Machine-tool builders and repair shops buy their feed-axis motors from dealers. Our customer, a specialist maker, supplies those dealers and needs a servo motor that fits axes already designed around a 140 mm flange. It turns a ball screw directly or through a belt, must feed smoothly at very low speed, and must hold a vertical axis when power fails. After switching on, the machine must know its position without a reference run.

The motor works among coolant and chips, with no cooling air or coolant supply. A dealer's workshop must be able to exchange the position sensor and set its zero without drawing the rotor. This is a premium product: reliability comes before first cost, but tooling must pay back at the volume below.

| Need | Target or limit |
|---|---|
| Volume | 3,000 a year |
| Torque | 19.5 N m at standstill, 58 N m peak |
| Top speed; power | 2,000 rpm; 4 kW at half duty |
| Holding without current | at least 19.5 N m |
| Load at middle of shaft end | 686 N radial |
| Axial load | 343 N |
| Flange, DIN 42948 | 140 square, four 11 mm holes on 165 circle, pilot 130 j6 x 3.5 |
| Shaft end | 24 k6 x 50, key 8 x 7 x 40, M8 centre thread |
| Length behind flange face | 430 mm at most |
| Height above shaft axis | 145 mm at most |
| Mass | 25 kg at most |
| Drive | 300 V DC link, 14 A continuous, 44 A peak; 24 V and 8 V supplies; thermistor input |
| Position signals | SSI, sine and cosine |
| Cable couplings | M48 x 1.5, eight-pole; M23, twelve-pole |
| Surroundings | IP65, up to 40 °C |

---

**What the axis asks of the motor**

The hard case is standstill torque with no airflow: all the copper loss must leave through the skin and flange. The radial load sits 25 mm ahead of the flange face, 49 mm from the front bearing's centre. With 283.5 mm between bearings, the front one carries 686 x 332.5 / 283.5 = 805 N and the rear one 119 N, before the rotor's own weight.

**1. A long motor without gears**

A smaller motor with a reducer would save copper, but its backlash would show in the cut and its seals and gears would need care. The shaft therefore drives directly.

The flange fixes the width, so torque comes from length. The stator is 122 mm outside with a 74 mm bore and a 180 mm stack. At 19.5 N m the shear stress in the air gap is 19.5 / (2π x 0.0365² x 0.18) = 13 kPa.

Twelve tooth coils keep the winding heads short. Each has sixteen turns of 1.6 mm copper wire, about 6.7 m. Hot, that is 0.082 ohm, so twelve coils at 14 A lose about 195 W; the released brake adds 17 W, which makes 212 W. The frame should shed about 210 W, an estimate to be tested. That is slightly too little, so before release the stack must grow within the 42 mm of length to spare, and the back-EMF be worked out again. A 120 mm stack with the same wire would need half as much current again and lose about 310 W.

**2. A skin that carries the heat**

The stator is shrunk into an aluminium 6063-T6 extrusion, 139 mm across flats. A casting was the alternative, but 1° of draft over 298 mm would cost 5 mm a side. Extrusion gives grooves and hollow corners at no extra operation, and the corners leave access to the flange bolts.

The fit is 0.24 mm cold. At 130 °C aluminium has outgrown steel by about 0.15 mm, leaving 0.09 mm. By estimate that still holds about 2,000 N m.

**3. A rotor that runs smoothly**

Eight poles under twelve teeth cog 24 times a turn, every 15°. The magnets are therefore split into four rows, each turned 3.75° from the last, so that their cogging cancels.

The 32 NdFeB tiles are bonded between low ribs on the laminations. At 2,000 rpm a 28.5 g tile pulls outward with 0.0285 x 0.034 x 209² = 42 N. A 0.3 mm glass bandage carries a row at about 4 MPa. It leaves a running gap of 0.7 mm.

**4. Locate the shaft at the rear**

Locating the front bearing is the usual choice. Here the housing outgrows the shaft by 283 x 12e-6 x 80 = 0.27 mm when warm, and most of that would appear in the brake's 0.3 mm gap. The rear 6205 therefore locates the shaft, right beside brake and encoder. The front 6206 slides in its seat against a wave spring: 105 N/mm x 2.3 mm = 240 N.

**5. Torque path**

| Place | Working | Result |
|---|---|---|
| Winding, standstill | 1.39 N m/A x 14 A | 19.5 N m |
| Winding, peak | 1.39 x 44 A, before saturation | 61 N m for 58 |
| Drive key in its hub | 58 / 0.012 m over 3 x 32 mm | 50 MPa |
| Shaft beside the key seat | 58 N m on the 20 mm left | 37 MPa |
| Shield screws | 58 / 0.0708 m / 4 | 205 N each |
| Holding brake | bought rating | 22 N m |

The brake's rating has no hot figure and is only 13% above the 19.5 N m needed, and its magnet weakens with heat, so a vertical axis could sink on a hot motor. Before release, the brake must be ordered for at least 19.5 N m at its highest working temperature while drawing no more than the present 17 W, since the encoder behind it may already come within 1 °C of its limit; this may cost length. The model still has the present brake, rated 22 N m without a hot figure.

Back-EMF at 2,000 rpm peaks at 1.39 / √3 x √2 x 209 = 238 V hot, and about 253 V cold. That fits the 300 V link. What remains drives current through the winding, so full peak torque at top speed isn't promised.

**6. Position sensor**

A resolver tolerates heat better, but it can't count turns through a power cut. A hollow-shaft optical multiturn encoder can. Its hub is clamped to the shaft's tail, and its body hangs on a 0.3 mm steel flexure that yields to runout without twisting. The flexure stands on a ring that turns for the commutation zero. A small board regulates 8 V to 5 V and stores the motor's data.

**7. Leads and sealing**

A straight power socket would stand upright: 12 mm of base and a 37 mm barrel reach 119 mm above the axis before any plug or cable bend. An elbow turns the mouth sideways and gives the leads a room to loop in. The loop lets the crimped contacts be clipped into the insert outside the barrel.

The phase leads are 2.5 mm². Brake and thermistor leads go to the insert without using the tracks of the link board, which joins the phases. The brake runs too hot for a plug, so its own PTFE leads run through in one length.

FKM O-rings seal both shields, feedback housing, cap and insert. Flat FKM gaskets lie under the elbow and signal receptacle, and a radial seal runs on the shaft.

**Making, at 3,000 a year**

- Housing: extruded, bore broached in one pull, ends faced.
- Front and rear shields, power elbow: gravity die-cast A356, then machined. The cores give pockets and hollows; seats and spigots are cut afterwards.
- Feedback housing and end cap: die-cast A380, machined.
- Laminations: 0.5 mm M400-50A, stamped. One die cuts the rotor sheet from the stator sheet's bore.
- Shaft: C45, turned, milled, seal track hardened, seats ground.
- Rotor end plates, securing rings, encoder ring: turned.
- End insulators: moulded PPS-GF40. Slot liners and wedges: die-cut PET.
- Flexure, brake shim, rating plate: laser-cut. Stop ring: bent wire.
- Coils: wound on the teeth. Link and feedback boards: etched FR4.
- Dust caps: moulded LDPE. Elbow gasket: die-cut.
- Bought: bearings, wave spring, brake, encoder, magnets, banding tape, seals, connectors, thermistor, keys and fasteners.

**Assembly**

1. Weld the stator stack, line, wind and wedge it, solder the link board and impregnate.
2. Spring the stop ring into the housing, heat it to 180 °C and lower the stator onto the ring. Fit the front shield.
3. Heat the rotor core to 180 °C and press in the cold shaft. Bond the tiles, wind the bandage, fit its rings, balance and magnetise. Press on the front bearing and fit its circlip.
4. Build bearing and brake into the rear shield, press this onto the rotor, tighten the bearing nut and gauge the brake gap in the open.
5. Guide the rotor in from the rear, drawing the brake leads up through the window. Fit earth screw, elbow, insert and shaft seal.
6. Fit the encoder, set its zero, then close the feedback end.

For an encoder exchange, cap, board and feedback housing come off; the rear shield stays. A brake exchange is longer: elbow and insert come off first, then the rotor comes out.

**Check against the brief**

| Target | Verdict |
|---|---|
| 19.5 and 58 N m; 2,000 rpm | speed by calculation; torques not shown: 19.5 N m takes all 14 A and makes about 212 W of heat with the brake, against 210 W shed, so the stack must grow; 61 N m is before saturation, which must be worked out at 44 A; to be tested |
| 4 kW at half duty | about 330 W loss half the time averages 165 W, at most 182 W with the brake, under 210 W; to be tested |
| Holding 19.5 N m | missed: 22 N m by the brake's rating, without a hot figure; a brake rated for 19.5 N m hot on no more than 17 W is still to be found, then tested hot |
| Shaft loads | 805 N at the front bearing; 343 + 240 = 583 N axial at the rear; bearing life and shaft fatigue to be worked out, endurance to be tested |
| Flange, shaft end, couplings | met: 140 square, four 11 mm holes on 165, pilot 130 x 3.5; 24 x 50, key 8 x 7 x 40, M8; M48 x 1.5 and M23 |
| Length 430 mm | met, 388 mm |
| Height 145 mm | met, 127.3 mm over the dust cap |
| Mass 25 kg | about 22 kg estimated; to be weighed |
| Drive supplies and position signals | met: 24 V brake, 8 V board, thermistor, SSI with sine and cosine; current for the torque to be tested |
| Smooth low feed | to be tested |
| IP65, 40 °C | to be tested |
| Sensor exchange | rotor stays in place; zero setting in a workshop to be tested |
| Cost | not costed; tooling payback at 3,000 a year to be worked out from quotes |

**Weak spots, accepted or open**

- The encoder may reach 114 °C against its 115 °C rating, and the board's regulator 123 °C against 125 °C. Both are estimates in 45 °C air; measure them on the first sample. Both stay open: less of the brake's heat must reach them, or parts with higher ratings be found.
- The heated rotor core clears the shaft by only 0.01 mm, so the press stroke must be quick. Tolerances can use that up: the fit's limits and the core's temperature must be settled first.
- The securing rings' grip depends on how evenly the bandage builds up, so they are also bonded.
- Slot liners, wedges and insulators have no lead-ins and need care in fitting.
- Without pauses, iron loss limits the motor to between 12 and 14 N m at 2,000 rpm, an estimate to be tested.

design.py (build123d, millimetres) builds the pieces and their assembly, and ends with product, the parts list, where each made piece names the folder of its shop programs. Its other words: bodies: what moves as one, the first standing still; joins: how the copies of a body hold; joints: a tree, each at 0 in the pose drawn; after: joints that move first; flexible: thin and springy; order: each copy with the way it comes from, and how far; show: about six seconds of the product at work; stands: false if it is held, hung or bolted down; mounted: what a wall, door or bench holds; along: threaded on before the wire is fixed; window: a spring in windows of both bodies; part_of: the larger machine; in_place: wound, tied or threaded where it sits; carries: the load of its use; yearly: how many are made in a year; spec: the ratings, loads, sizes and flows of such a product; drives: what moves each axis; harnesses: wires and cables with their ends, holds and runs, cut to length. Part 1 of 2:

FILE: design.py
"""Permanent-magnet AC servo motor: 140 flange, 19.5 N m at standstill, 2000 rpm, holding brake, absolute sine encoder."""

from math import atan2, cos, degrees, hypot, lcm, radians, sin, sqrt, tan

from build123d import *


# Round pieces are built along their own z, which lies along the product's x; names that end in _X are measured from the flange face.

# Flange and front shield
FLANGE, FLANGE_T, FLANGE_R = 140, 16, 12
AXIS_Z = FLANGE / 2
MOUNT_PCD, MOUNT_D = 165, 11  # DIN 42948
PILOT_D, PILOT_H, PILOT_BORE = 130, 3.5, 116  # DIN 42948, j6
FACE_RECESS = 2  # inside the pilot, shield and seal stand back from a hub on the shaft's shoulder
POCKETS, POCKET_R0, POCKET_R1, POCKET_DEPTH, WEB = 8, 30, 54, 8, 5
FRONT_HUB_D, FRONT_FLOOR, FRONT_THROAT = 76, 15, 42
SPIGOT_L, SPIGOT_BORE, SHIELD_PLAY, SPIGOT_PLAY, HUB_BOSS_D = 9, 110, 0.06, 0.1, 14  # the shields' spigots are H7/f6
SPIGOT_CORD, SPIGOT_GROOVE, SPIGOT_GROOVE_AT = 2, 2.5, 3
SMALL_CORD, SMALL_GROOVE, SQUEEZE = 1.5, 2, 0.8
SHIELD_STOCK, DIE_STOCK, LEAD_IN = 1, 0.5, 0.5
CLEAR = {2.5: 2.9, 3: 3.4, 4: 4.5, 5: 5.5}
COUNTERBORE = {4: (8, 4.5), 5: (9.5, 6.5)}

# Housing
BODY, BODY_L = 139, 298
BAND, RIB_TOP, NOTCH, NOTCH_R = 56, 68.5, 45.5, 12
GROOVES, GROOVE_W, GROOVE_PITCH, GROOVE_DEPTH, RIB_R = 3, 3.8, 5.8, 3.5, 0.5
EXTRUDED_BORE = 120.5
STOP_WIRE, STOP_GROOVE_DEPTH, STOP_ARC = 1.6, 0.7, 350  # the snap ring on which the stator lands in the hot housing
BODY_SCREWS = [(a * 60, b * 37.5) for a, b in ((1, 1), (-1, 1), (-1, -1), (1, -1))]
BODY_THREAD_L, WINDOW_D, WINDOW_AT, EARTH_AT = 15, 22, (-2, -6), (7, 12)  # places under the elbow
REAR_X = FLANGE_T + BODY_L
PLATE_L, PLATE_W, PLATE_T, PLATE_X = 80, 44, 0.5, 170  # rating plate

# Stator, twelve tooth coils in star
# The housing is shrunk on at 180 C. Cold, its thinnest wall bears 110 MPa; at 130 C, 0.09 of the fit is left and holds 2000 N m.
STATOR_D, STATOR_BORE, SHRINK = 122, 74, 0.24
STACK_X, STACK_L, SHEET = 50, 180, 0.5
SHEETS = round(STACK_L / SHEET)
STACK_END = STACK_X + STACK_L
# The sheets are stacked in four lots, each turned a quarter from the last, and laser-welded along four grooves behind the teeth.
PACKS, WELD_GROOVE_D, WELD_GROOVE_DEPTH = 4, 5, 1.5
SLOTS, TOOTH_W, SLOT_MOUTH, SLOT_TOP, SLOT_FLOOR, SLOT_R = 12, 11, 3.5, 38.6, 54.7, 1
LINER_T, LINER_OVER, WEDGE_W, WEDGE_T = 0.3, 2.5, 8.7, 1
COPPER_D, WIRE_D = 1.6, 1.66  # bare and over the enamel, IEC 60317 grade 1
WIRE_PITCH, LAYER_TURNS, FIRST_TURN, CROSSOVER = 1.68, 9, 40.2, 1.5
LAYER_1 = TOOTH_W / 2 + LINER_T + WIRE_D / 2
LAYER_2 = LAYER_1 + WIRE_PITCH
LINK_X, LINK_D, LINK_BORE, LINK_T, LEAD_HOLE, LEAD_PROUD = 246, 116, 76, 2, 1.8, 1.5  # the rotor passes its bore
PHASE_PADS, PHASE_PITCH, PHASE_HOLE = (52.5, 105), 7.2, 2.8  # radius and angle
INSULATOR_D, INSULATOR_BORE, INSULATOR_WALL, INSULATOR_LIP = 119, 75.2, 2, 1.5
CHEEK_AT, CHEEK_T, CHEEK_H = 38.55, 1.5, 10.5
SADDLE_H = LINER_OVER + LAYER_1 - WIRE_D / 2
PTC_TEETH, PTC_D, PTC_L, PTC_LEAD, PTC_LINK_W, PTC_TAIL = (5, 6, 7), 4, 8, 2, 3.2, 6  # a bead on each phase, sizes over the sleeves

# Rotor, eight poles
CORE_D, SEAT_D, CORE_GRIP = 64, 36, 0.06
POLES, ROWS, MAGNET_T, MAGNET_ARC, MAGNET_PLAY = 8, 4, 4, 36, 0.1
ROW_L = STACK_L / ROWS
MAGNET_L = ROW_L - 2 * MAGNET_PLAY
NIB_W, NIB_H = 4.8, 1  # stamped ribs between the tiles, 0.1 clear of each
SKEW = 360 / lcm(SLOTS, POLES) / ROWS  # from row to row, so that their cogging cancels
ROTOR_D = CORE_D + 2 * MAGNET_T
ROD_R, ROD_L, ROD_HOLE, LIGHTENING_D = 25, 198, 4.1, 7
# The sheet has two sets of rod holes. Either set, either face up: that gives the four rows their skew.
ROD_SETS = [(k + 0.5) * (360 / POLES + SKEW) for k in range(ROWS // 2)]
ROW_TURNS = sorted(side * angle for angle in ROD_SETS for side in (-1, 1))
END_T, END_RIM_D, END_RIM_L, END_GRIP = 4, 70, 7, 0.04
END_BORE = SEAT_D + CORE_GRIP - END_GRIP
BANDAGE_T, BANDAGE_OVER = 0.3, 9
RING_T, RING_L, RING_LIP_D, RING_GRIP = 1, 8, 66, 0.06

# Shaft and bearings
END_D, END_L, CENTRE_THREAD, CENTRE_L, CENTRE_CONE_L = 24, 50, 8, 19, 10.5  # DIN 748, k6, DIN 332 D
KEY_W, KEY_SEAT_W, KEY_H, KEY_DEPTH, KEY_L, BRAKE_KEY_L = 8, 7.97, 7, 4, 40, 18  # DIN 6885 A, seat P9
SEAL_BORE, SEAL_D, SEAL_W = 28, 47, 7  # DIN 3760
SEAL_END = FACE_RECESS + SEAL_W
# The rear bearing locates the shaft, beside brake and encoder; the front one slides against the wave spring.
FRONT_BEARING, FRONT_BEARING_X = (30, 62, 16), 16  # 6206
REAR_BEARING, REAR_BEARING_X = (25, 52, 15), 300  # 6205
JOURNAL_GRIP, FLOAT_PLAY = 0.012, 0.02
ABUTMENT_X, NUT_X = FRONT_BEARING_X + FRONT_BEARING[2], REAR_BEARING_X + REAR_BEARING[2]
FRONT_HUB_X = ABUTMENT_X + 1
ABUTMENT_D, COLLAR_D, COLLAR_X = 37, 40, 35
CLIP_GROOVE_D, CLIP_GROOVE_W, CIRCLIP_T = 28.6, 1.6, 1.5  # DIN 471
NUT_THREAD, NUT_PITCH, NUT_D, NUT_FACE_D, NUT_T, NUT_RELIEF_D, NUT_RELIEF = 25, 1.5, 38, 32, 9, 22.7, 3  # M25 x 1.5, DIN 76 B
WAVES, WAVE_FREE, WAVE_ROOM, WAVE_T, WAVE_BORE, WAVE_BITE = 3, 4.6, 2.3, 0.8, 50, 0.15  # 240 N; 140 N when hot and at the end of all tolerances
WAVE_SEAT = FRONT_BEARING_X - WAVE_ROOM
NECK_D, TAIL_D, TAIL_THREAD, TAIL_PLAY, SHAFT_END_X, TAIL_CENTRE_L = 20, 10, 8, 0.02, 365, 2.5

# Holding brake. Its hub is clamped to the rear bearing's inner ring and its magnet to the outer ring. Its maker grinds the two
# faces flush at the right gap, and only 26 mm of steel lies between them and the gap: 30 K between hub and magnet moves it 0.01.
BRAKE_X, BRAKE_SEAT_D, BRAKE_HUB_D, BRAKE_NOSE_D = 266, 28, 42, 33
BRAKE_HUB_L = REAR_BEARING_X - BRAKE_X
BRAKE_BUSH_D, BRAKE_BUSH_H, BRAKE_BUSH_AT = 6, 2, 8  # where its leads leave the magnet's rim, on the window's side
BRAKE_D, BRAKE_L, BRAKE_BORE, BRAKE_GAP, ARMATURE_D, ARMATURE_T, BRAKE_SCREW_R = 84, 28, 46, 0.3, 80, 5, 34
BRAKE_PILOT_D, BRAKE_PILOT_L = 58, 2.5
SHIM_D, SHIM_BORE, SHIM_T = 82, 59, 0.5  # chosen by depth gauge, so that the seated magnet just nips the bearing's outer ring

# Rear shield
REAR_T, STEP_D, STEP_TOP, LAND_D, LAND_TOP = 7.5, 131, 14, 112, 15.5
SEAM = 0.6  # broken edges where the rear shield meets the housing, and the feedback housing its cap
REAR_HUB_D, REAR_HUB_L, REAR_FLOOR, REAR_THROAT = 66, 11, 2, 45
REGISTER_D, REGISTER_BORE, REGISTER_L, REGISTER_GROOVE_AT = 86, 79, 6, 2
FEEDBACK_X = REAR_X + LAND_TOP

# Feedback housing and end cap
FEEDBACK_TURN = -15
FOOT_T, FOOT_SCREW_R, FOOT_THREAD_L, ADAPTER_D, ADAPTER_L = 3.5, 51, 9, 95, 10.5
TUBE_D, TUBE_L, RIB_BLEND = 74, 42.5, 2.5
TUBE_BORE0, TUBE_BORE1, CAP_SEAT_D, CAP_SEAT_L = 67, 65, 68, 5.5
PAD_W, PAD_TOP, SOCKET_AT = 26, 45, 27
SOCKET_HOLE, CHANNEL_W, CHANNEL_TOP = 18, 16, 40
EAR_R, EAR_D, EAR_ANGLES, EAR_THREAD_L = 40, 8.5, (30, 150, 270), 10
LUG_R, LUG_D, LUG_T = 25, 7.5, 5
CAP_X = FEEDBACK_X + TUBE_L
CAP_RIM, CAP_L, CAP_D0, CAP_D1, CAP_EDGE_R = 4, 16, 72, 60, 2.5
FLUTE_W, FLUTE_DEPTH, FLUTE_ANGLES = 2.5, 2.5, (30, 50, 70, 90)
CAP_WALL, CAP_SPIGOT_L, CAP_BORE, CAP_GROOVE_AT = 2.5, 5, 61, 1.2

# Encoder, its mounting and the feedback board
MOUNT_RING_D, MOUNT_RING_BORE, MOUNT_RING_T, MOUNT_RING_SUNK = 56, 40, 3.1, 1.5
POST_R, POST_D, POST_TOP = 23, 6.5, 7
# Three clamps lap the ring by 2 mm, 10 mm2 each: 100 MPa at 1 kN a screw. The rim meets the ring 0.1 before the heel comes down.
CLAMP_R, CLAMP_D, CLAMP_FOOT_D, CLAMP_FOOT_L, CLAMP_T = 31, 10, 6, 1.5, 1.5
FLEXURE_X = FEEDBACK_X - MOUNT_RING_SUNK + POST_TOP
FLEXURE_T, FLEXURE_BORE, LEAF_W, LEAF_SLOT_W, FOOT_LEAF_L, POST_LEAF_L = 0.3, 17, 0.8, 3.6, 30, 26
ENCODER_X = FLEXURE_X + FLEXURE_T
ENCODER_D, ENCODER_L, ENCODER_FOOT, ENCODER_FOOT_R, ENCODER_HUB_D = 38, 20, 2, 15.5, 15
HUB_X, HUB_L = 334, 22
BOARD_X, BOARD_D, BOARD_T = CAP_X - CAP_SEAT_L, 59, 1.6
WAY_R, WAY_W, WAY_ANGLES, PLUG_R = 21, 14, (90, 210), 12  # notches for the wires, and their sockets
HEADER_PITCH, HEADER_H = 2, 5.6  # sockets and plugs are Harwin Datamate L-Tek (M80): two rows, keyed, latched, rated 125 C
SINE_WIRES = {"SIN+": "white", "SIN-": "brown", "COS+": "pink", "COS-": "black"}
SSI_WIRES = {"CLK+": "green", "CLK-": "yellow", "DATA+": "orange", "DATA-": "white-orange"}
DRIVE_WIRES = {"+8V": "red", "GND": "blue", **SINE_WIRES, **SSI_WIRES, "SCL": "grey", "SDA": "violet"}
ENCODER_WIRES = dict([("+5V", "red"), *reversed(SINE_WIRES.items()), ("GND", "blue"), *reversed(SSI_WIRES.items())])  # each pair side by side in one row

# Power elbow and connectors
ELBOW_X, GASKET_T = 274, 1
ELBOW_Z = AXIS_Z + BODY / 2 + GASKET_T * SQUEEZE
COLLAR_W, COLLAR_H, COLLAR_T, COLLAR_Y = 51, 52, 10.5, -22
HOOD_W0, HOOD_W1, HOOD_TOP, HOOD_Y, HOOD_BLEND = 36, 33, 51, 22.5, 0.8
BASE_T, BASE_Y, BASE_R = 12, 27, 5
ELBOW_SCREWS = [(22, 22), (-22, 22), (-22, -13), (22, -13)]
ELBOW_THREAD_L = 6.5
ROOM_W, ROOM_L, ROOM_H = 27.5, 38, 47
BARREL_Z, BARREL_D, BARREL_L, BARREL_PLAIN = COLLAR_H / 2, 49.5, 37, 18
BARREL_THREAD, BARREL_PITCH, BARREL_RELIEF_D, BARREL_RELIEF = 48, 1.5, 45.6, 3  # M48 x 1.5
INSERT_D, INSERT_L, INSERT_AT, MOUTH_D, THROAT_D, PIN_R = 38, 16, 0.5, 40, 25, 9
LOCK_SCREW_AT = 8
LOCK_SCREW_L, LOCK_POCKET_D, LOCK_POCKET_R, INSERT_GROOVE_AT = 8, 5.2, 16.7, 1.8
LOCK_RELIEF_D, LOCK_RELIEF_W, LOCK_RELIEF_RAMP = 39, 5.2, 1  # the insert's O-ring passes the lock screw's hole without touching its edge
POWER_PINS = {"U": (180, 3.6), "V": (270, 3.6), "W": (0, 3.6), "PE": (90, 3.6), "B+": (225, 1.6), "B-": (315, 1.6), "T1": (135, 1.6), "T2": (45, 1.6)}  # pins 1 to 8: angle, diameter
CHAMBER_L, CHAMBER_PLAY = 6, 0.8  # the crimp contacts end this deep in the insert: 7 mm from the elbow, in air and over the plastic
BEAD_AT, BEAD_W, DUST_CAP_PLAY = 2, 2.4, 0.1
POWER_CAP = dict(bore=BARREL_THREAD, depth=18.5, wall=1.2, brim=62, grip=0.35, bead_at=BEAD_AT + BARREL_RELIEF)
SOCKET_FLANGE, SOCKET_FLANGE_T, SOCKET_PITCH, SOCKET_THREAD, SOCKET_H, SOCKET_TAIL = 25, 2.5, 19.8, 23, 25.5, 6  # M23 x 1
SOCKET_THREAD_L = 5.5
SIGNAL_CAP = dict(bore=SOCKET_THREAD, depth=20, wall=0.9, brim=26.5, grip=0.25, bead_at=BEAD_AT)

UP = (Align.CENTER, Align.CENTER, Align.MIN)
DOWN = (Align.CENTER, Align.CENTER, Align.MAX)
CUT = Mode.SUBTRACT


def polar(r, angle):
    return r * cos(radians(angle)), r * sin(radians(angle))


def circle_of(r, count, first=0):
    return [polar(r, first + 360 * k / count) for k in range(count)]


def lean(depth, angle):
    return depth * tan(radians(angle))


MOUNT_HOLES = circle_of(MOUNT_PCD / 2, 4, 45)
WELD_GROOVES = circle_of((STATOR_D + WELD_GROOVE_D) / 2 - WELD_GROOVE_DEPTH, PACKS, 360 / SLOTS)
TIE_RODS = circle_of(ROD_R, 4)
ROD_HOLES = [hole for angle in ROD_SETS for hole in circle_of(ROD_R, len(TIE_RODS), angle)]
LIGHTENING_HOLES = circle_of(ROD_R, POLES)
BRAKE_SCREWS = circle_of(BRAKE_SCREW_R, 4, 45)
FOOT_SCREWS = circle_of(FOOT_SCREW_R, 4, 45)
FOOT_THREADS = circle_of(FOOT_SCREW_R, 4, 45 + FEEDBACK_TURN)
CLAMPS = circle_of(CLAMP_R, 3, 90)
POSTS = circle_of(POST_R, 2)
ENCODER_FEET = circle_of(ENCODER_FOOT_R, 2, 90)
EARS = [polar(EAR_R, a) for a in EAR_ANGLES]
LUGS = [polar(LUG_R, a) for a in EAR_ANGLES]
SOCKET_SCREWS = circle_of(SOCKET_PITCH / sqrt(2), 4, 45)
SOCKET_PINS = circle_of(6, 9, 90) + circle_of(2.3, 3, 90)
PITCH = {2.5: 0.45, 3: 0.5, 4: 0.7, 5: 0.8, 8: 1.25}
CLAMP_THREAD_L = 6.5
# The barrel's z runs out of the collar's face, toward the mouth.
BARREL = Plane(origin=(0, COLLAR_Y - COLLAR_T, BARREL_Z), x_dir=(1, 0, 0), z_dir=(0, -1, 0))
PAD = Plane(origin=(0, PAD_TOP, SOCKET_AT), x_dir=(1, 0, 0), z_dir=(0, 1, 0))


def outline(corners, plane=Plane.XY):
    """A face through corners (x, y) or (x, y, radius)."""
    with BuildSketch(plane) as sketch:
        with BuildLine():
            Polyline([c[:2] for c in corners], close=True)
        make_face()
        for radius in {c[2] for c in corners if len(c) > 2}:
            spots = [c for c in corners if c[2:] == (radius,)]
            fillet([v for v in sketch.vertices() if any(hypot(v.X - c[0], v.Y - c[1]) < 1e-6 for c in spots)], radius)
    return sketch.sketch


def half_section(corners):
    """A section to revolve about z, through corners (r, z) or (r, z, radius)."""
    return outline(corners, Plane.XZ)


def turned_by(corners, angle):
    c, s = polar(1, angle)
    return [(x * c - y * s, x * s + y * c, *rest) for x, y, *rest in corners]


def drill_depth(size, thread_l):
    """Full depth of the tap drill under a blind thread."""
    return thread_l + 2 * PITCH[size]


def tapped_hole(size, thread_l):
    """A blind thread from z = 0 down, with the tap drill's run-on and point."""
    core, depth = (size - PITCH[size]) / 2, drill_depth(size, thread_l)
    with BuildPart() as hole:
        revolve(half_section([(0, 0), (size / 2, 0), (size / 2, -thread_l), (core, -thread_l), (core, -depth), (0, -depth - lean(core, 20))]), Axis.Z)
    return hole.part


def seal_groove(radius, z, width, cord):
    """Corners of an O-ring groove in an outside diameter, toward +z."""
    root = radius - cord * SQUEEZE
    return [(radius, z), (root, z), (root, z + width), (radius, z + width)]


def rim_at(part, z):
    """The outer edge of the largest face at that height."""
    return part.faces().filter_by(Plane.XY).filter_by_position(Axis.Z, z - 0.01, z + 0.01).sort_by(SortBy.AREA)[-1].outer_wire()


# ---------------------------------------------------------------- Housing and shields


def housing_corners():
    """The extrusion's outline: on each face a smooth band between two sets of grooves, and four hollow corners."""
    floor, side = RIB_TOP - GROOVE_DEPTH, []
    for k in range(GROOVES):
        x = BAND / 2 + k * GROOVE_PITCH
        side += [(x, RIB_TOP if k else BODY / 2, RIB_R), (x, floor, RIB_R), (x + GROOVE_W, floor, RIB_R), (x + GROOVE_W, RIB_TOP, RIB_R)]
    side.append((NOTCH, RIB_TOP, RIB_R))
    quarter = [(y, x, r) for x, y, r in side] + [(NOTCH, NOTCH, NOTCH_R)] + side[::-1]
    return [corner for k in range(4) for corner in turned_by(quarter, 90 * k)]


def make_housing():
    seat, root, stop = STATOR_D / 2, STATOR_D / 2 + STOP_GROOVE_DEPTH, STACK_END - FLANGE_T
    with BuildPart() as housing:
        extrude(outline(housing_corners()), BODY_L, dir=(0, 0, 1))
        # One bore for the stator and both spigots, with the stop ring's groove
        revolve(half_section([(0, 0), (seat + LEAD_IN, 0), (seat, 3 * LEAD_IN), (seat, stop), (root, stop), (root, stop + STOP_WIRE), (seat, stop + STOP_WIRE),
                              (seat, BODY_L - 3 * LEAD_IN), (seat + LEAD_IN, BODY_L), (0, BODY_L)]), Axis.Z, mode=CUT)
        with Locations(Rot(180, 0, 0), Pos(0, 0, BODY_L)), Locations(*BODY_SCREWS):
            add(tapped_hole(5, BODY_THREAD_L), mode=CUT)
        with Locations((0, BODY / 2, ELBOW_X - FLANGE_T)), Locations(Plane.ZX):
            with Locations(WINDOW_AT):
                Cylinder(WINDOW_D / 2, BODY / 4, align=DOWN, mode=CUT)
            with Locations(*ELBOW_SCREWS, EARTH_AT):
                add(tapped_hole(4, ELBOW_THREAD_L), mode=CUT)
    return housing.part


STOP_R = STATOR_D / 2 + STOP_GROOVE_DEPTH - STOP_WIRE / 2


def make_stop_ring():
    with BuildPart() as ring:
        with BuildSketch(Plane.XZ), Locations((STOP_R, 0)):
            Circle(STOP_WIRE / 2)
        revolve(axis=Axis.Z, revolution_arc=STOP_ARC)
    return ring.part


def pocket_section(depth):
    inset = lean(depth - FACE_RECESS, 5)
    with BuildSketch(Plane.XY.offset(depth)) as section:
        Circle(POCKET_R1 - inset)
        Circle(POCKET_R0 + inset, mode=CUT)
        Polygon((0, 0), (FLANGE, 0), polar(FLANGE, 360 / POCKETS), align=None, mode=Mode.INTERSECT)
        for angle in (0, 360 / POCKETS):
            Rectangle(FLANGE, WEB + 2 * inset, rotation=angle, mode=CUT)
        fillet([v for v in section.vertices() if min(abs(hypot(v.X, v.Y) - r) for r in (POCKET_R0 + inset, POCKET_R1 - inset)) < 1e-4], 3 - inset)
    return section.sketch


def make_front_shield(machined=True):
    s, spigot, top = SHIELD_STOCK, (STATOR_D - SHIELD_PLAY) / 2, FLANGE_T + SPIGOT_L
    pilot, seal, seat, throat = PILOT_D / 2, SEAL_D / 2, (FRONT_BEARING[1] + FLOAT_PLAY) / 2, FRONT_THROAT / 2
    with BuildPart() as shield:
        with BuildSketch(Plane.XY.offset(FLANGE_T + s)):
            RectangleRounded(FLANGE, FLANGE, FLANGE_R)
        with BuildSketch(Plane.XY.offset(-s)):
            draft = lean(FLANGE_T + 2 * s, 1.2)
            RectangleRounded(FLANGE - 2 * draft, FLANGE - 2 * draft, FLANGE_R - draft)
        loft()
        # Pilot in front, spigot and bearing hub behind
        Cylinder(PILOT_BORE / 2 + 2, 3 * FLANGE_T, mode=CUT)
        revolve(half_section([(seal - s, FACE_RECESS), (PILOT_BORE / 2 - 1, FACE_RECESS, 2), (PILOT_BORE / 2, -PILOT_H - s), (pilot + s, -PILOT_H - s), (pilot + s + 0.2, -s, 1.5), (pilot + 4, -s),
                              (pilot + 4, FLANGE_T + s), (spigot + s + 0.4, FLANGE_T + s, 1.5), (spigot + s, top + s), (SPIGOT_BORE / 2, top + s), (SPIGOT_BORE / 2 - 1, FRONT_FLOOR, 3),
                              (FRONT_HUB_D / 2 + 1, FRONT_FLOOR, 3), (FRONT_HUB_D / 2, FRONT_HUB_X + s), (seat - s, FRONT_HUB_X + s),
                              (seat - 2 * s, WAVE_SEAT + s, 2), (throat - s, WAVE_SEAT + s), (throat - 1.5 * s, SEAL_END - s), (seal - 1.5 * s, SEAL_END - s)]), Axis.Z)
        # Pockets between webs
        pocket = loft([pocket_section(FACE_RECESS), pocket_section(POCKET_DEPTH)], ruled=True, mode=Mode.PRIVATE)
        with PolarLocations(0, POCKETS):
            add(pocket, mode=CUT)
        if machined:
            revolve(half_section([(FLANGE, 0), (pilot, 0), (pilot, LEAD_IN - PILOT_H), (pilot - LEAD_IN, -PILOT_H), (seal, -PILOT_H), (seal, -FLANGE_T), (FLANGE, -FLANGE_T)]), Axis.Z, mode=CUT)
            between = SPIGOT_BORE / 2 - 5
            revolve(half_section([(FLANGE, FLANGE_T), (spigot, FLANGE_T), *seal_groove(spigot, FLANGE_T + SPIGOT_GROOVE_AT, SPIGOT_GROOVE, SPIGOT_CORD),
                                  (spigot, top - LEAD_IN), (spigot - LEAD_IN, top), (between, top), (between, FRONT_HUB_X), (0, FRONT_HUB_X), (0, 2 * top), (FLANGE, 2 * top)]), Axis.Z, mode=CUT)
            revolve(half_section([(0, FACE_RECESS), (seal + LEAD_IN, FACE_RECESS), (seal, FACE_RECESS + 2 * LEAD_IN), (seal, SEAL_END), (throat, SEAL_END), (throat, WAVE_SEAT),
                                  (seat, WAVE_SEAT), (seat, ABUTMENT_X), (seat + 2 * LEAD_IN, FRONT_HUB_X), (0, FRONT_HUB_X)]), Axis.Z, mode=CUT)
            with Locations(*MOUNT_HOLES):
                Hole(MOUNT_D / 2)
            with Locations(Rot(180, 0, 0)), Locations(*BODY_SCREWS):
                CounterBoreHole(CLEAR[5] / 2, COUNTERBORE[5][0] / 2, COUNTERBORE[5][1])
    return shield.part


def rear_plate_corners(inset):
    edge, notch = BODY / 2 - inset, NOTCH - inset
    quarter = [(edge, notch, 1.5 - inset), (notch, notch, NOTCH_R + inset), (notch, edge, 1.5 - inset)]
    return [corner for k in range(4) for corner in turned_by(quarter, 90 * k)]


REAR_SHOULDER = NUT_X - REAR_X


def make_rear_shield(machined=True):
    s, spigot, register = SHIELD_STOCK, (STATOR_D - SHIELD_PLAY) / 2, (REGISTER_D - SPIGOT_PLAY) / 2
    seat, throat, top, hub = REAR_BEARING[1] / 2, REAR_THROAT / 2, LAND_TOP + REGISTER_L, REAR_HUB_D / 2
    pilot, nose = (BRAKE_PILOT_D - SPIGOT_PLAY) / 2, REAR_HUB_L + BRAKE_PILOT_L
    with BuildPart() as shield:
        loft([outline(rear_plate_corners(0), Plane.XY.offset(-s)), outline(rear_plate_corners(lean(REAR_T + s, 2)), Plane.XY.offset(REAR_T))])
        fillet(shield.edges().group_by(Axis.Z)[-1], 0.8)
        # Spigot and bearing hub in front, round step and register behind; the register is cast full, as a pad for the risers
        Cylinder(SPIGOT_BORE / 2 + 2, 3 * REAR_T, mode=CUT)
        revolve(half_section([(seat - s, -nose - s), (hub, -nose - s), (hub + 1, REAR_FLOOR, 3), (SPIGOT_BORE / 2 - 1, REAR_FLOOR, 3), (SPIGOT_BORE / 2, -SPIGOT_L - s),
                              (spigot + s, -SPIGOT_L - s), (spigot + s + 0.4, -s, 1.5), (STEP_D / 2, -s), (STEP_D / 2 + 0.3, REAR_T - 1), (STEP_D / 2, STEP_TOP, 0.8), (LAND_D / 2 + 0.2, STEP_TOP),
                              (LAND_D / 2, LAND_TOP + s), (register + s + 0.3, LAND_TOP + s, 1.5), (register + s, top + s), (throat - s, top + s),
                              (throat - 2 * s, REAR_SHOULDER - s), (seat - 2 * s, REAR_SHOULDER - s, 1.5)]), Axis.Z)
        with Locations((0, 0, REAR_FLOOR + 1)), Locations(*BRAKE_SCREWS):
            Cone(HUB_BOSS_D / 2, HUB_BOSS_D / 2 + 0.7, REAR_FLOOR + 1 + nose + s, align=DOWN)
        if machined:
            between = SPIGOT_BORE / 2 - 5
            revolve(half_section([(0, -nose), (pilot - LEAD_IN, -nose), (pilot, LEAD_IN - nose), (pilot, -REAR_HUB_L), (between, -REAR_HUB_L),
                                  (between, -SPIGOT_L), (spigot - LEAD_IN, -SPIGOT_L), (spigot, LEAD_IN - SPIGOT_L),
                                  *seal_groove(spigot, -SPIGOT_GROOVE_AT - SPIGOT_GROOVE, SPIGOT_GROOVE, SPIGOT_CORD), (spigot, 0), (BODY, 0), (BODY, -top), (0, -top)]), Axis.Z, mode=CUT)
            revolve(half_section([(BODY, LAND_TOP), (register, LAND_TOP), *seal_groove(register, LAND_TOP + REGISTER_GROOVE_AT, SMALL_GROOVE, SMALL_CORD),
                                  (register, top - LEAD_IN), (register - LEAD_IN, top), (0, top), (0, 2 * top), (BODY, 2 * top)]), Axis.Z, mode=CUT)
            recess, sunk = MOUNT_RING_D / 2, LAND_TOP - MOUNT_RING_SUNK
            revolve(half_section([(0, -nose), (seat + LEAD_IN, -nose), (seat, LEAD_IN - nose), (seat, REAR_SHOULDER), (throat, REAR_SHOULDER), (throat, sunk), (recess, sunk),
                                  (recess, LAND_TOP), (REGISTER_BORE / 2, LAND_TOP), (REGISTER_BORE / 2, top), (0, top)]), Axis.Z, mode=CUT)
            chamfer(rim_at(shield, 0).edges(), SEAM)
            with Locations(*BODY_SCREWS):
                Hole(CLEAR[5] / 2)
            with Locations((0, 0, LAND_TOP)):
                with Locations(*BRAKE_SCREWS):
                    CounterBoreHole(CLEAR[4] / 2, COUNTERBORE[4][0] / 2, COUNTERBORE[4][1])
                with Locations(*FOOT_THREADS):
                    add(tapped_hole(5, FOOT_THREAD_L), mode=CUT)
                with Locations(*CLAMPS):
                    add(tapped_hole(3, CLAMP_THREAD_L), mode=CUT)
    return shield.part


def make_brake_shim():
    with BuildPart() as shim:
        Cylinder(SHIM_D / 2, SHIM_T, align=UP)
        Hole(SHIM_BORE / 2)
        with Locations(*BRAKE_SCREWS):
            Hole(CLEAR[4] / 2)
    return shim.part


def make_rating_plate():
    with BuildPart() as plate:
        with BuildSketch():
            RectangleRounded(PLATE_L, PLATE_W, 3)
        extrude(amount=PLATE_T)
    return plate.part


# ---------------------------------------------------------------- Stator

HALF_SLOT = 180 / SLOTS


def slot_half_width(depth, inset=0):
    """Between parallel-sided teeth, at a distance from the axis along the slot's middle."""
    return lean(depth, HALF_SLOT) - (TOOTH_W / 2 + inset) / cos(radians(HALF_SLOT))


def slot_corners():
    """One slot along +x; its mouth runs on into the bore."""
    side = [(STATOR_BORE / 2 - 1, SLOT_MOUTH / 2), (SLOT_TOP, SLOT_MOUTH / 2), (SLOT_TOP, slot_half_width(SLOT_TOP)), (SLOT_FLOOR, slot_half_width(SLOT_FLOOR), SLOT_R)]
    return [(x, -y, *r) for x, y, *r in side] + side[::-1]


def slotted_ring(outside, bore):
    with BuildSketch() as ring:
        Circle(outside / 2)
        Circle(bore / 2, mode=CUT)
        slot = outline(slot_corners())
        with PolarLocations(0, SLOTS, HALF_SLOT):
            add(slot, mode=CUT)
    return ring.sketch


def make_stator_lamination():
    with BuildPart() as lamination:
        extrude(slotted_ring(STATOR_D + SHRINK, STATOR_BORE), SHEET)
        with Locations(*WELD_GROOVES):
            Hole(WELD_GROOVE_D / 2)
    return lamination.part


def arch(width, crown, x):
    """Across a tooth at x: a round top on drafted legs."""
    r = width / 2
    with BuildSketch(Plane.YZ.offset(x)) as section:
        Trapezoid(width, crown, 89, align=(Align.CENTER, Align.MIN))
        fillet(section.vertices().group_by(Axis.Y)[-1], r - 0.2)
    return section.sketch


def saddle_hollow():
    crown = SADDLE_H - INSULATOR_WALL
    with BuildPart() as hollow:
        extrude(arch(TOOTH_W - 2 * INSULATOR_WALL, crown, 0), STATOR_D)
        extrude(half_section([(FIRST_TURN, 0), (SLOT_FLOOR + 1, 0), (SLOT_FLOOR + 0.7, SADDLE_H), (FIRST_TURN + 0.3, SADDLE_H)]), TOOTH_W, both=True, mode=Mode.INTERSECT)
    return hollow.part


def make_end_insulator():
    """Covers an end of the stack and cuffs the liners. The coils are wound over its saddles, and the link board sits in its rim."""
    rim, board, seat = INSULATOR_D / 2, LINK_D / 2, LINK_X - STACK_END
    inside = rim - INSULATOR_WALL - 0.7
    with BuildPart() as insulator:
        extrude(slotted_ring(INSULATOR_D, INSULATOR_BORE), LINER_OVER)
        revolve(half_section([(inside, LINER_OVER), (rim, LINER_OVER), (rim - 0.25, seat + INSULATOR_LIP), (board + 0.3, seat + INSULATOR_LIP), (board + 0.15, seat), (inside + 0.25, seat)]), Axis.Z)
        saddle = extrude(arch(TOOTH_W - 0.1, SADDLE_H, CHEEK_AT), inside + 0.5 - CHEEK_AT, mode=Mode.PRIVATE)
        cheek = extrude(Pos(CHEEK_AT, 0, LINER_OVER) * Face.make_rect(CHEEK_T, TOOTH_W), CHEEK_H - LINER_OVER, taper=0.8, mode=Mode.PRIVATE)
        hollow = saddle_hollow()
        with PolarLocations(0, SLOTS):
            add([saddle, cheek])
            add(hollow, mode=CUT)
    return insulator.part


LINER_L, LINER_TIP = STACK_L + 2 * LINER_OVER, SLOT_TOP


def make_slot_liner():
    inner_tip, inner_floor = LINER_TIP + LINER_T * sin(radians(HALF_SLOT)), SLOT_FLOOR - LINER_T
    side = [(SLOT_FLOOR, slot_half_width(SLOT_FLOOR), SLOT_R), (LINER_TIP, slot_half_width(LINER_TIP)),
            (inner_tip, slot_half_width(inner_tip, LINER_T)), (inner_floor, slot_half_width(inner_floor, LINER_T), SLOT_R - LINER_T)]
    with BuildPart() as liner:
        extrude(outline(side + [(x, -y, *r) for x, y, *r in side[::-1]]), LINER_L, dir=(0, 0, 1))
    return liner.part


def make_slot_wedge():
    with BuildPart() as wedge:
        Box(WEDGE_T, WEDGE_W, LINER_L, align=(Align.MIN, Align.CENTER, Align.MIN))
    return wedge.part


LEAD_END = LINK_X + LINK_T + LEAD_PROUD - STACK_X


def coil_sides():
    """The straight runs of a coil round the tooth on +x, as (x, y, z at the start, z at the end): one layer outward, the next back."""
    places = [FIRST_TURN + k * WIRE_PITCH for k in range(LAYER_TURNS)]
    turns = [(x, LAYER_1) for x in places] + [(x, LAYER_2) for x in places[-2:0:-1]]
    front, rear = -LINER_OVER, STACK_L + LINER_OVER
    heads = [LEAD_END] + [rear] * (LAYER_TURNS - 1) + [rear + CROSSOVER] * (LAYER_TURNS - 2) + [LEAD_END]
    return [run for k, (x, y) in enumerate(turns) for run in ((x, y, heads[k], front), (x, -y, front, heads[k + 1]))]


def make_coil():
    sides = coil_sides()
    with BuildPart() as coil:
        with BuildLine() as path:
            for x, y, z0, z1 in sides:
                Line((x, y, z0), (x, y, z1))
            for (x, y, z0, z1), (u, v, *_) in zip(sides, sides[1:]):
                bulge = hypot(u - x, v - y) / 2 * (1 if z1 > z0 else -1)
                ThreePointArc((x, y, z1), ((x + u) / 2, (y + v) / 2, z1 + bulge), (u, v, z1))
        with BuildSketch(Plane(origin=sides[0][:3])):
            Circle(WIRE_D / 2)
        sweep(path=path.wire())
    return coil.part


COIL_LEADS = [turned_by([(FIRST_TURN, LAYER_1), (FIRST_TURN + WIRE_PITCH, -LAYER_2)], 360 * k / SLOTS) for k in range(SLOTS)]
PHASE_HOLES = turned_by([(PHASE_PADS[0], k * PHASE_PITCH) for k in (-1, 0, 1)], PHASE_PADS[1])
# Each bead lies against the outer layer of its coil; the tail rises through the link board over the first of these teeth.
PTC_AT = (FIRST_TURN + (LAYER_TURNS - 3) * WIRE_PITCH, LAYER_2 + (WIRE_D + PTC_D) / 2)
PTC_ANGLES = [360 * k / SLOTS for k in PTC_TEETH]
PTC_BEADS = [turned_by([PTC_AT], angle)[0] for angle in PTC_ANGLES]
PTC_EXIT = polar(hypot(*PTC_AT), PTC_ANGLES[0])


def make_link_board():
    with BuildPart() as board:
        with BuildSketch():
            Circle(LINK_D / 2)
            Circle(LINK_BORE / 2, mode=CUT)
            with Locations(*[lead for pair in COIL_LEADS for lead in pair]):
                Circle(LEAD_HOLE / 2, mode=CUT)
            with Locations(PTC_EXIT):
                Circle(PTC_LINK_W / 2, mode=CUT)
            with Locations(*PHASE_HOLES):
                Circle(PHASE_HOLE / 2, mode=CUT)
        extrude(amount=LINK_T)
    return board.part


def make_thermistor():
    """Three beads in series, sleeved together with their leads; z = 0 is the link board's underside."""
    drop, span = LINK_X - STACK_END - LINER_OVER, PTC_ANGLES[-1] - PTC_ANGLES[0] + degrees(atan2(PTC_AT[1], PTC_AT[0]))
    with BuildPart() as thermistor:
        with Locations((0, 0, -drop)), Locations(*PTC_BEADS):
            Cylinder(PTC_D / 2, PTC_L, align=DOWN)
            fillet(thermistor.edges().group_by(Axis.Z)[0], 1)
            Cylinder(PTC_LEAD / 2, drop - PTC_LEAD / 2, align=UP)
        with BuildSketch(Plane.XZ.rotated((0, 0, PTC_ANGLES[0] - 2))), Locations((hypot(*PTC_AT), -PTC_LEAD / 2)):
            RectangleRounded(PTC_LINK_W, PTC_LEAD, 0.5)
        revolve(axis=Axis.Z, revolution_arc=span + 4)
        with Locations(PTC_EXIT):
            Cylinder(PTC_LEAD / 2, PTC_TAIL, align=UP)
    return thermistor.part


# ---------------------------------------------------------------- Rotor

JOURNAL_X, CORE_X, CORE_END = SEAL_END + 1.5, STACK_X - END_T, STACK_END + END_T
THREAD_X, THREAD_RELIEF, THREAD_RELIEF_D = HUB_X + HUB_L - 1.5, 2.5, 6.2
CLIP_GROOVE_X, NUT_THREAD_X, NUT_THREAD_END = FRONT_BEARING_X - CLIP_GROOVE_W, NUT_X - 1, NUT_X + NUT_T + 2
KEY_SEATS = ((-END_L / 2, KEY_L, END_D), (BRAKE_X + BRAKE_HUB_L / 2, BRAKE_KEY_L, BRAKE_SEAT_D))
# Steps from each end toward the collar: diameter, where it starts
SHAFT_FRONT = [(END_D + JOURNAL_GRIP, -END_L), (SEAL_BORE, 0), (FRONT_BEARING[0] + JOURNAL_GRIP, JOURNAL_X), (ABUTMENT_D, ABUTMENT_X), (COLLAR_D, COLLAR_X)]
SHAFT_REAR = [(TAIL_THREAD, SHAFT_END_X), (TAIL_D - TAIL_PLAY, THREAD_X), (NECK_D, HUB_X), (NUT_THREAD, NUT_THREAD_END), (REAR_BEARING[0] + JOURNAL_GRIP, NUT_THREAD_X),
              (BRAKE_SEAT_D - TAIL_PLAY, REAR_BEARING_X - 1), (SEAT_D - 2, BRAKE_X), (SEAT_D + CORE_GRIP, CORE_END + 2)]


def stepped(steps, last, stock=lambda d: 0):
    """Corners (r, z) of a row of shaft steps, each with its lead-in, up to z = last."""
    way, corners = 1 if last > steps[0][1] else -1, []
    for (d, z), end in zip(steps, [z for _, z in steps[1:]] + [last]):
        corners += [(d / 2 - LEAD_IN, z), (d / 2 + stock(d), z + way * (LEAD_IN + stock(d))), (d / 2 + stock(d), end)]
    return corners


def make_shaft():
    with BuildPart() as shaft:
        revolve(half_section([(0, -END_L), *stepped(SHAFT_FRONT, CORE_X), *stepped(SHAFT_REAR, CORE_X)[::-1], (0, SHAFT_END_X)]), Axis.Z)
        for d, z, width in ((CLIP_GROOVE_D, CLIP_GROOVE_X, CLIP_GROOVE_W), (NUT_RELIEF_D, NUT_THREAD_X, NUT_RELIEF), (THREAD_RELIEF_D, THREAD_X, THREAD_RELIEF)):
            revolve(half_section([(d / 2, z), (d, z), (d, z + width), (d / 2, z + width)]), Axis.Z, mode=CUT)
        for z, length, d in KEY_SEATS:
            with BuildSketch(Plane.ZX.offset(d / 2 - KEY_DEPTH)), Locations((z, 0)):
                SlotOverall(length, KEY_SEAT_W)
            extrude(amount=KEY_H, mode=CUT)
        with Locations(Pos(0, 0, -END_L) * Rot(180, 0, 0)):
            add(tapped_hole(CENTRE_THREAD, CENTRE_L), mode=CUT)
            Cone(0, lean(CENTRE_CONE_L, 30), CENTRE_CONE_L, align=DOWN, mode=CUT)
        with Locations((0, 0, SHAFT_END_X)):
            Cone(0, lean(TAIL_CENTRE_L, 30), TAIL_CENTRE_L, align=DOWN, mode=CUT)
    return shaft.part


def make_rotor_lamination():
    with BuildPart() as lamination:
        with BuildSketch():
            Circle(CORE_D / 2)
            with PolarLocations(CORE_D / 2, POLES, 180 / POLES):
                RectangleRounded(2 * NIB_H, NIB_W, 0.3)
            Circle(SEAT_D / 2, mode=CUT)
            with Locations(*ROD_HOLES):
                Circle(ROD_HOLE / 2, mode=CUT)
            with Locations(*LIGHTENING_HOLES):
                Circle(LIGHTENING_D / 2, mode=CUT)
        extrude(amount=SHEET)
    return lamination.part


END_PLATE_RIM = [(ROTOR_D / 2, 0), (ROTOR_D / 2, 1), (END_RIM_D / 2, END_T - 0.5), (END_RIM_D / 2, END_T + END_RIM_L)]


def make_rotor_end_plate():
    bore = END_BORE / 2
    with BuildPart() as plate:
        revolve(half_section([(bore, LEAD_IN), (bore + LEAD_IN, 0), *END_PLATE_RIM, (CORE_D / 2, END_T + END_RIM_L), (CORE_D / 2, END_T), (bore + LEAD_IN, END_T), (bore, END_T - LEAD_IN)]), Axis.Z)
        with Locations(*TIE_RODS):
            Hole(CLEAR[4] / 2)
    return plate.part


def make_magnet():
    with BuildPart() as magnet:
        revolve(outline([(CORE_D / 2, 0), (ROTOR_D / 2, 0), (ROTOR_D / 2, MAGNET_L), (CORE_D / 2, MAGNET_L)], Plane.XZ.rotated((0, 0, -MAGNET_ARC / 2))), Axis.Z, MAGNET_ARC)
    return magnet.part


def make_bandage():
    end = END_PLATE_RIM[1:3] + [(END_RIM_D / 2, BANDAGE_OVER)]
    inside = [(r, -z) for r, z in end[::-1]] + [(r, STACK_L + z) for r, z in end]
    with BuildPart() as bandage:
        revolve(half_section(inside + [(r + BANDAGE_T, z) for r, z in inside[::-1]]), Axis.Z)
    return bandage.part


RING_BORE = END_RIM_D + 2 * BANDAGE_T - RING_GRIP
RING_D = ROTOR_D + 2 * BANDAGE_T


def make_securing_ring():
    bore = RING_BORE / 2
    with BuildPart() as ring:
        revolve(half_section([(RING_LIP_D / 2, 0), (RING_D / 2, 0), (RING_D / 2, RING_L), (bore + 0.3, RING_L), (bore, RING_L - 1), (bore, RING_T), (RING_LIP_D / 2, RING_T)]), Axis.Z)
    return ring.part


# ---------------------------------------------------------------- Feedback end


def tube_section(z):
    """The tube with three blended ribs for the cap's screws and the pad for the signal receptacle."""
    grow = lean(TUBE_L - z, 0.9)
    with BuildSketch(Plane.XY.offset(z)) as section:
        Circle(TUBE_D / 2 + grow)
        with PolarLocations(EAR_R - 3, len(EARS), EAR_ANGLES[0]):
            SlotCenterToCenter(6, EAR_D + 2 * grow)
        RectangleRounded(PAD_W + 2 * grow, PAD_TOP + DIE_STOCK + grow, 0.8, align=(Align.CENTER, Align.MIN))
        fillet([v for v in section.vertices() if abs(hypot(v.X, v.Y) - TUBE_D / 2 - grow) < 1e-4 and abs(v.Y) > 1], RIB_BLEND)
    return section.sketch

def make_feedback_housing(machined=True):
    s, floor, ledge = DIE_STOCK, REGISTER_L + 1, TUBE_L - CAP_SEAT_L
    with BuildPart() as housing:
        revolve(half_section([(0, -s), (LAND_D / 2, -s), (LAND_D / 2 - 0.2, FOOT_T, 0.8), (ADAPTER_D / 2 + 0.3, FOOT_T, 0.8), (ADAPTER_D / 2, ADAPTER_L, 1), (0, ADAPTER_L)]), Axis.Z)
        loft([tube_section(ADAPTER_L - 1.5), tube_section(TUBE_L + s)], ruled=True)
        revolve(half_section([(0, -s), (REGISTER_D / 2 - s, -s), (REGISTER_D / 2 - 2 * s, floor - s), (TUBE_BORE0 / 2, floor - s), (TUBE_BORE1 / 2, ledge + s),
                              (CAP_SEAT_D / 2 - s - 0.3, ledge + s), (CAP_SEAT_D / 2 - s + 0.1, TUBE_L + s), (0, TUBE_L + s)]), Axis.Z, mode=CUT)
        # The pad is cored from the front
        with BuildSketch(Plane.XY.offset(floor - 1)):
            RectangleRounded(CHANNEL_W, CHANNEL_TOP + 1, 2.5, align=(Align.CENTER, Align.MIN))
        extrude(amount=ledge + 2 - floor, taper=2, mode=CUT)
        # Lugs for the board
        with BuildSketch(Plane(origin=(0, 0, ledge + s), x_dir=(-1, 0, 0), z_dir=(0, 0, -1))), PolarLocations(LUG_R + 5, len(LUGS), EAR_ANGLES[0]):
            SlotCenterToCenter(10, LUG_D)
        extrude(amount=LUG_T + s, taper=4)
        # Scallops for the foot's screws
        with Locations((0, 0, FOOT_T)), Locations(*FOOT_SCREWS):
            Cone(5.4, 5.8, ADAPTER_L - FOOT_T + 0.5, align=UP, mode=CUT)
        if machined:
            register, seat = REGISTER_D / 2, CAP_SEAT_D / 2
            revolve(half_section([(0, floor), (register, floor), (register, 2 * LEAD_IN), (register + LEAD_IN, 0), (LAND_D, 0), (LAND_D, -1), (0, -1)]), Axis.Z, mode=CUT)
            revolve(half_section([(0, ledge), (seat, ledge), (seat, TUBE_L - 2 * LEAD_IN), (seat + LEAD_IN, TUBE_L), (LAND_D, TUBE_L), (LAND_D, TUBE_L + 1), (0, TUBE_L + 1)]), Axis.Z, mode=CUT)
            chamfer(rim_at(housing, TUBE_L).edges(), SEAM)
            with Locations(*FOOT_SCREWS):
                Hole(CLEAR[5] / 2)
            with Locations(*LUGS):
                Hole(3 / 2)
            with Locations((0, 0, TUBE_L)), Locations(*EARS):
                add(tapped_hole(4, EAR_THREAD_L), mode=CUT)
            with Locations((0, PAD_TOP, ADAPTER_L + 1.5)):
                Box(2 * PAD_W, 2, TUBE_L, align=(Align.CENTER, Align.MIN, Align.MIN), mode=CUT)
            with Locations(PAD):
                Cylinder(SOCKET_HOLE / 2, PAD_TOP / 3, align=DOWN, mode=CUT)
                with Locations(*SOCKET_SCREWS):
                    add(tapped_hole(2.5, SOCKET_THREAD_L), mode=CUT)
    return housing.part


def make_end_cap(machined=True):
    s, spigot, inner_top = DIE_STOCK, (CAP_SEAT_D - SPIGOT_PLAY) / 2, CAP_L - CAP_WALL
    with BuildPart() as cap:
        revolve(half_section([(0, -s), (TUBE_D / 2, -s), (TUBE_D / 2 - 0.2, CAP_RIM), (CAP_D0 / 2, CAP_RIM), (CAP_D0 / 2 - 2, CAP_RIM + 6, 30), (CAP_D1 / 2, CAP_L, CAP_EDGE_R), (0, CAP_L)]), Axis.Z)
        # Flutes, deepest at the rim
        for ear in EAR_ANGLES:
            for angle in FLUTE_ANGLES:
                root, tip, half = CAP_D0 / 2 - FLUTE_DEPTH, CAP_D1 / 2 - 0.5, FLUTE_W / 2
                loft([outline(turned_by([(r, -w), (EAR_R, -w), (EAR_R, w), (r, w)], ear + angle), Plane.XY.offset(z))
                      for r, w, z in ((root, half, CAP_RIM + 0.5), (tip, half + 0.4, CAP_L))], mode=CUT)
        # Ears, and a scallop for each screw head
        with BuildSketch(Plane.XY.offset(-s)), PolarLocations(EAR_R - 3, len(EARS), EAR_ANGLES[0]):
            SlotCenterToCenter(6, EAR_D)
        extrude(amount=CAP_RIM + s, taper=2.5)
        with Locations((0, 0, CAP_RIM)), Locations(*EARS):
            Cone(7, 9.5, CAP_L - CAP_RIM, align=UP, mode=CUT)
        with Locations((0, 0, -s)):
            Cone(spigot + s - 0.1, spigot + s + 0.2, CAP_SPIGOT_L, align=DOWN)
        revolve(half_section([(0, -CAP_SPIGOT_L - s), (CAP_BORE / 2, -CAP_SPIGOT_L - s), (CAP_BORE / 2 - 0.6, CAP_RIM + 2), (CAP_D1 / 2 - CAP_WALL, inner_top, 1.5), (0, inner_top)]), Axis.Z, mode=CUT)
        if machined:
            revolve(half_section([(0, -CAP_SPIGOT_L), (spigot - LEAD_IN, -CAP_SPIGOT_L), (spigot, LEAD_IN - CAP_SPIGOT_L), *seal_groove(spigot, -CAP_GROOVE_AT - SMALL_GROOVE, SMALL_GROOVE, SMALL_CORD),
                                  (spigot, 0), (TUBE_D, 0), (TUBE_D, -CAP_L), (0, -CAP_L)]), Axis.Z, mode=CUT)
            with Locations(*EARS):
                Hole(CLEAR[4] / 2)
    return cap.part


def make_encoder_ring():
    with BuildPart() as ring:
        Cylinder((MOUNT_RING_D - SPIGOT_PLAY) / 2, POST_TOP, align=UP)
        chamfer(ring.edges().sort_by(Axis.Z)[0], LEAD_IN)
        Hole(MOUNT_RING_BORE / 2)
        # Two lands are left standing for the flexure
        with Locations((0, 0, MOUNT_RING_T)), GridLocations(0, MOUNT_RING_D + POST_D, 1, 2):
            Box(MOUNT_RING_D, MOUNT_RING_D, POST_TOP, align=UP, mode=CUT)
        with Locations(*POSTS):
            Hole(3 / 2)
    return ring.part


def make_flexure():
    """A stiff plate with a thin leaf along each edge: it gives along x, y and z, and doesn't twist."""
    slot_in = (LEAF_W + LEAF_SLOT_W) / 2
    with BuildPart() as flexure:
        with BuildSketch():
            RectangleRounded(2 * POST_R + LEAF_W, 2 * ENCODER_FOOT_R + LEAF_W, 1.5)
            with GridLocations(0, 2 * (ENCODER_FOOT_R - slot_in), 1, 2):
                RectangleRounded(FOOT_LEAF_L, LEAF_SLOT_W, LEAF_W, mode=CUT)
            with GridLocations(2 * (POST_R - slot_in), 0, 2, 1):
                RectangleRounded(LEAF_SLOT_W, POST_LEAF_L, LEAF_W, mode=CUT)
            with Locations(*POSTS, *ENCODER_FEET):
                Circle(POST_D / 2)
            Circle(FLEXURE_BORE / 2, mode=CUT)
            with Locations(*POSTS, *ENCODER_FEET):
                Circle(3.2 / 2, mode=CUT)
        extrude(amount=FLEXURE_T)
    return flexure.part


def make_feedback_board():
    with BuildPart() as board:
        with BuildSketch():
            Circle(BOARD_D / 2)
            for angle in WAY_ANGLES:
                with Locations(Rot(0, 0, angle) * Pos(WAY_R, 0)):
                    RectangleRounded(WAY_R, WAY_W, 2, align=(Align.MIN, Align.CENTER), mode=CUT)
            with Locations(*LUGS):
                Circle(3.2 / 2, mode=CUT)
        extrude(amount=BOARD_T)
    return board.part


# ---------------------------------------------------------------- Connectors


def elbow_room():
    """The wiring room, open below; the leads' slack lies in it."""
    with BuildPart() as room:
        with BuildSketch(Plane.XY.offset(-3)):
            RectangleRounded(ROOM_W, ROOM_L, 4)
        extrude(amount=ROOM_H + 3, taper=1.5)
    return room.part


def elbow_core():
    """The barrel's bore as it is cast."""
    s = SHIELD_STOCK
    with BuildPart() as core:
        revolve(half_section([(0, BARREL_L + s), (MOUTH_D / 2 - 1.2 * s, BARREL_L + s), (INSERT_D / 2 - 1.6 * s, INSERT_AT + s), (THROAT_D / 2, INSERT_AT + s),
                              (THROAT_D / 2 - 0.7, -COLLAR_T - 8), (0, -COLLAR_T - 8)]), Axis.Z)
    return BARREL * core.part


def lock_relief():
    """Corners (r, z) of the undercut in the insert's seat, from the mouth inward."""
    outer, inner = LOCK_SCREW_AT + LOCK_RELIEF_W / 2, LOCK_SCREW_AT - LOCK_RELIEF_W / 2
    return [(INSERT_D / 2, outer + LOCK_RELIEF_RAMP), (LOCK_RELIEF_D / 2, outer), (LOCK_RELIEF_D / 2, inner), (INSERT_D / 2, inner - LOCK_RELIEF_RAMP)]


def make_power_elbow(machined=True):
    s = SHIELD_STOCK

    def across(y, width, low, high, radius):
        return outline([(-width / 2, low), (width / 2, low), (width / 2, high, radius), (-width / 2, high, radius)], Plane.XZ.offset(-y))

    with BuildPart() as elbow:
        # Square collar, hood and base all lean away from the collar's back
        loft([across(COLLAR_Y, COLLAR_W, -2 * s, COLLAR_H, 1), across(COLLAR_Y - COLLAR_T, COLLAR_W - 0.5, 0.25 - 2 * s, COLLAR_H - 0.25, 1)])
        loft([across(COLLAR_Y, HOOD_W0, 0, HOOD_TOP + 0.3, 1), across(HOOD_Y, HOOD_W1, 1, HOOD_TOP - 0.6, 1)])
        ends = elbow.edges().group_by(Axis.Y)
        fillet((ends[0] + ends[-1]).filter_by_position(Axis.Z, BASE_T, COLLAR_H), HOOD_BLEND)
        with BuildPart():
            loft([across(COLLAR_Y, COLLAR_W + 2, -2 * s, BASE_T + 1.5, 1), across(BASE_Y, COLLAR_W, -s, BASE_T + 0.5, 1)])
            with BuildSketch(Plane.XY.offset(-3)), Locations((0, BASE_Y)):
                RectangleRounded(COLLAR_W + 2.5, 2 * COLLAR_W, BASE_R, align=(Align.CENTER, Align.MAX))
            extrude(amount=2 * BASE_T, mode=Mode.INTERSECT)
        with Locations(BARREL):
            Cone(BARREL_D / 2 + 0.45, BARREL_THREAD / 2 + 0.5, BARREL_L + s, align=UP)
        add([elbow_room(), elbow_core()], mode=CUT)
        if machined:
            axis, thread = Axis(BARREL.origin, BARREL.z_dir), BARREL_THREAD / 2
            revolve(BARREL * half_section([(BARREL_D / 2, 0.5), (BARREL_D / 2, BARREL_PLAIN), (BARREL_RELIEF_D / 2, BARREL_PLAIN), (BARREL_RELIEF_D / 2, BARREL_PLAIN + BARREL_RELIEF),
                                           (thread, BARREL_PLAIN + BARREL_RELIEF), (thread, BARREL_L - 1), (thread - 1, BARREL_L), (MOUTH_D / 2 + LEAD_IN, BARREL_L),
                                           (MOUTH_D / 2, BARREL_L - LEAD_IN), (MOUTH_D / 2, INSERT_AT + INSERT_L + 1), (INSERT_D / 2, INSERT_AT + INSERT_L), *lock_relief(),
                                           (INSERT_D / 2, INSERT_AT), (0, INSERT_AT), (0, 2 * BARREL_L), (BARREL_D, 2 * BARREL_L), (BARREL_D, 0.5)]), axis, mode=CUT)
            Box(2 * COLLAR_W, 2 * COLLAR_W, 3, align=DOWN, mode=CUT)
            with Locations((0, 0, BASE_T)), Locations(*ELBOW_SCREWS):
                CounterBoreHole(CLEAR[4] / 2, COUNTERBORE[4][0] / 2, 0)
            with Locations(BARREL.from_local_coords((0, 0, LOCK_SCREW_AT))):
                Cylinder(5 / 2, BARREL_D, align=UP, mode=CUT)
    return elbow.part


def make_elbow_gasket():
    with BuildPart() as gasket:
        with BuildSketch():
            RectangleRounded(COLLAR_W + 4, 2 * BASE_Y + 1, BASE_R)
            RectangleRounded(ROOM_W, ROOM_L, 4, mode=CUT)
            with Locations(*ELBOW_SCREWS):
                Circle(CLEAR[4] / 2, mode=CUT)
        extrude(amount=GASKET_T)
    return gasket.part


def make_signal_gasket():
    with BuildPart() as gasket:
        with BuildSketch():
            RectangleRounded(PAD_W, PAD_W, 3)
            Circle(SOCKET_HOLE / 2, mode=CUT)
            with Locations(*SOCKET_SCREWS):
                Circle(CLEAR[2.5] / 2, mode=CUT)
        extrude(amount=GASKET_T)
    return gasket.part


def dust_cap(bore, depth, wall, brim, grip, bead_at):
    """A cup that clears a thread, and grips its crests by a shallow bead near the mouth; z = 0 is the inside of its lid."""
    def inside(z):
        return (bore + DUST_CAP_PLAY) / 2 + lean(-z, 0.7), z

    mouth, bead = inside(-depth)[0], bead_at - depth
    with BuildPart() as cap:
        revolve(half_section([(0, 0), (*inside(0), 0.4), inside(bead + BEAD_W / 2), ((bore - grip) / 2, bead, 1), inside(bead - BEAD_W / 2),
                              inside(-depth), (mouth + wall - 0.15, -depth), (mouth + wall + 0.05, 0), (brim / 2, 0), (brim / 2 - 0.03, wall, 0.4), (0, wall)]), Axis.Z)
    return cap.part


def make_power_dust_cap():
    return dust_cap(**POWER_CAP)


def make_signal_dust_cap():
    return dust_cap(**SIGNAL_CAP)


# ---------------------------------------------------------------- Bought units


def make_power_insert():
    with BuildPart() as insert:
        Cylinder(INSERT_D / 2 - 0.03, INSERT_L, align=UP)
        chamfer(insert.edges().filter_by(GeomType.CIRCLE), 0.8)
        revolve(half_section(seal_groove(INSERT_D / 2, INSERT_GROOVE_AT, SMALL_GROOVE, SMALL_CORD)), Axis.Z, mode=CUT)
        with Locations((0, LOCK_POCKET_R, LOCK_SCREW_AT - INSERT_AT)), Locations(Plane.ZX):
            Cylinder(LOCK_POCKET_D / 2, LOCK_SCREW_L, align=UP, mode=CUT)
        for angle, d in POWER_PINS.values():
            with Locations(polar(PIN_R, angle)):
                Cylinder(d / 2, INSERT_L + 14, align=UP)
                Cylinder((d + CHAMBER_PLAY) / 2, CHAMBER_L, align=UP, mode=CUT)
        with Locations((0, INSERT_D / 2 - 3, INSERT_L)):
            Box(3, 3, 16, align=UP)  # polarising key
    return insert.part
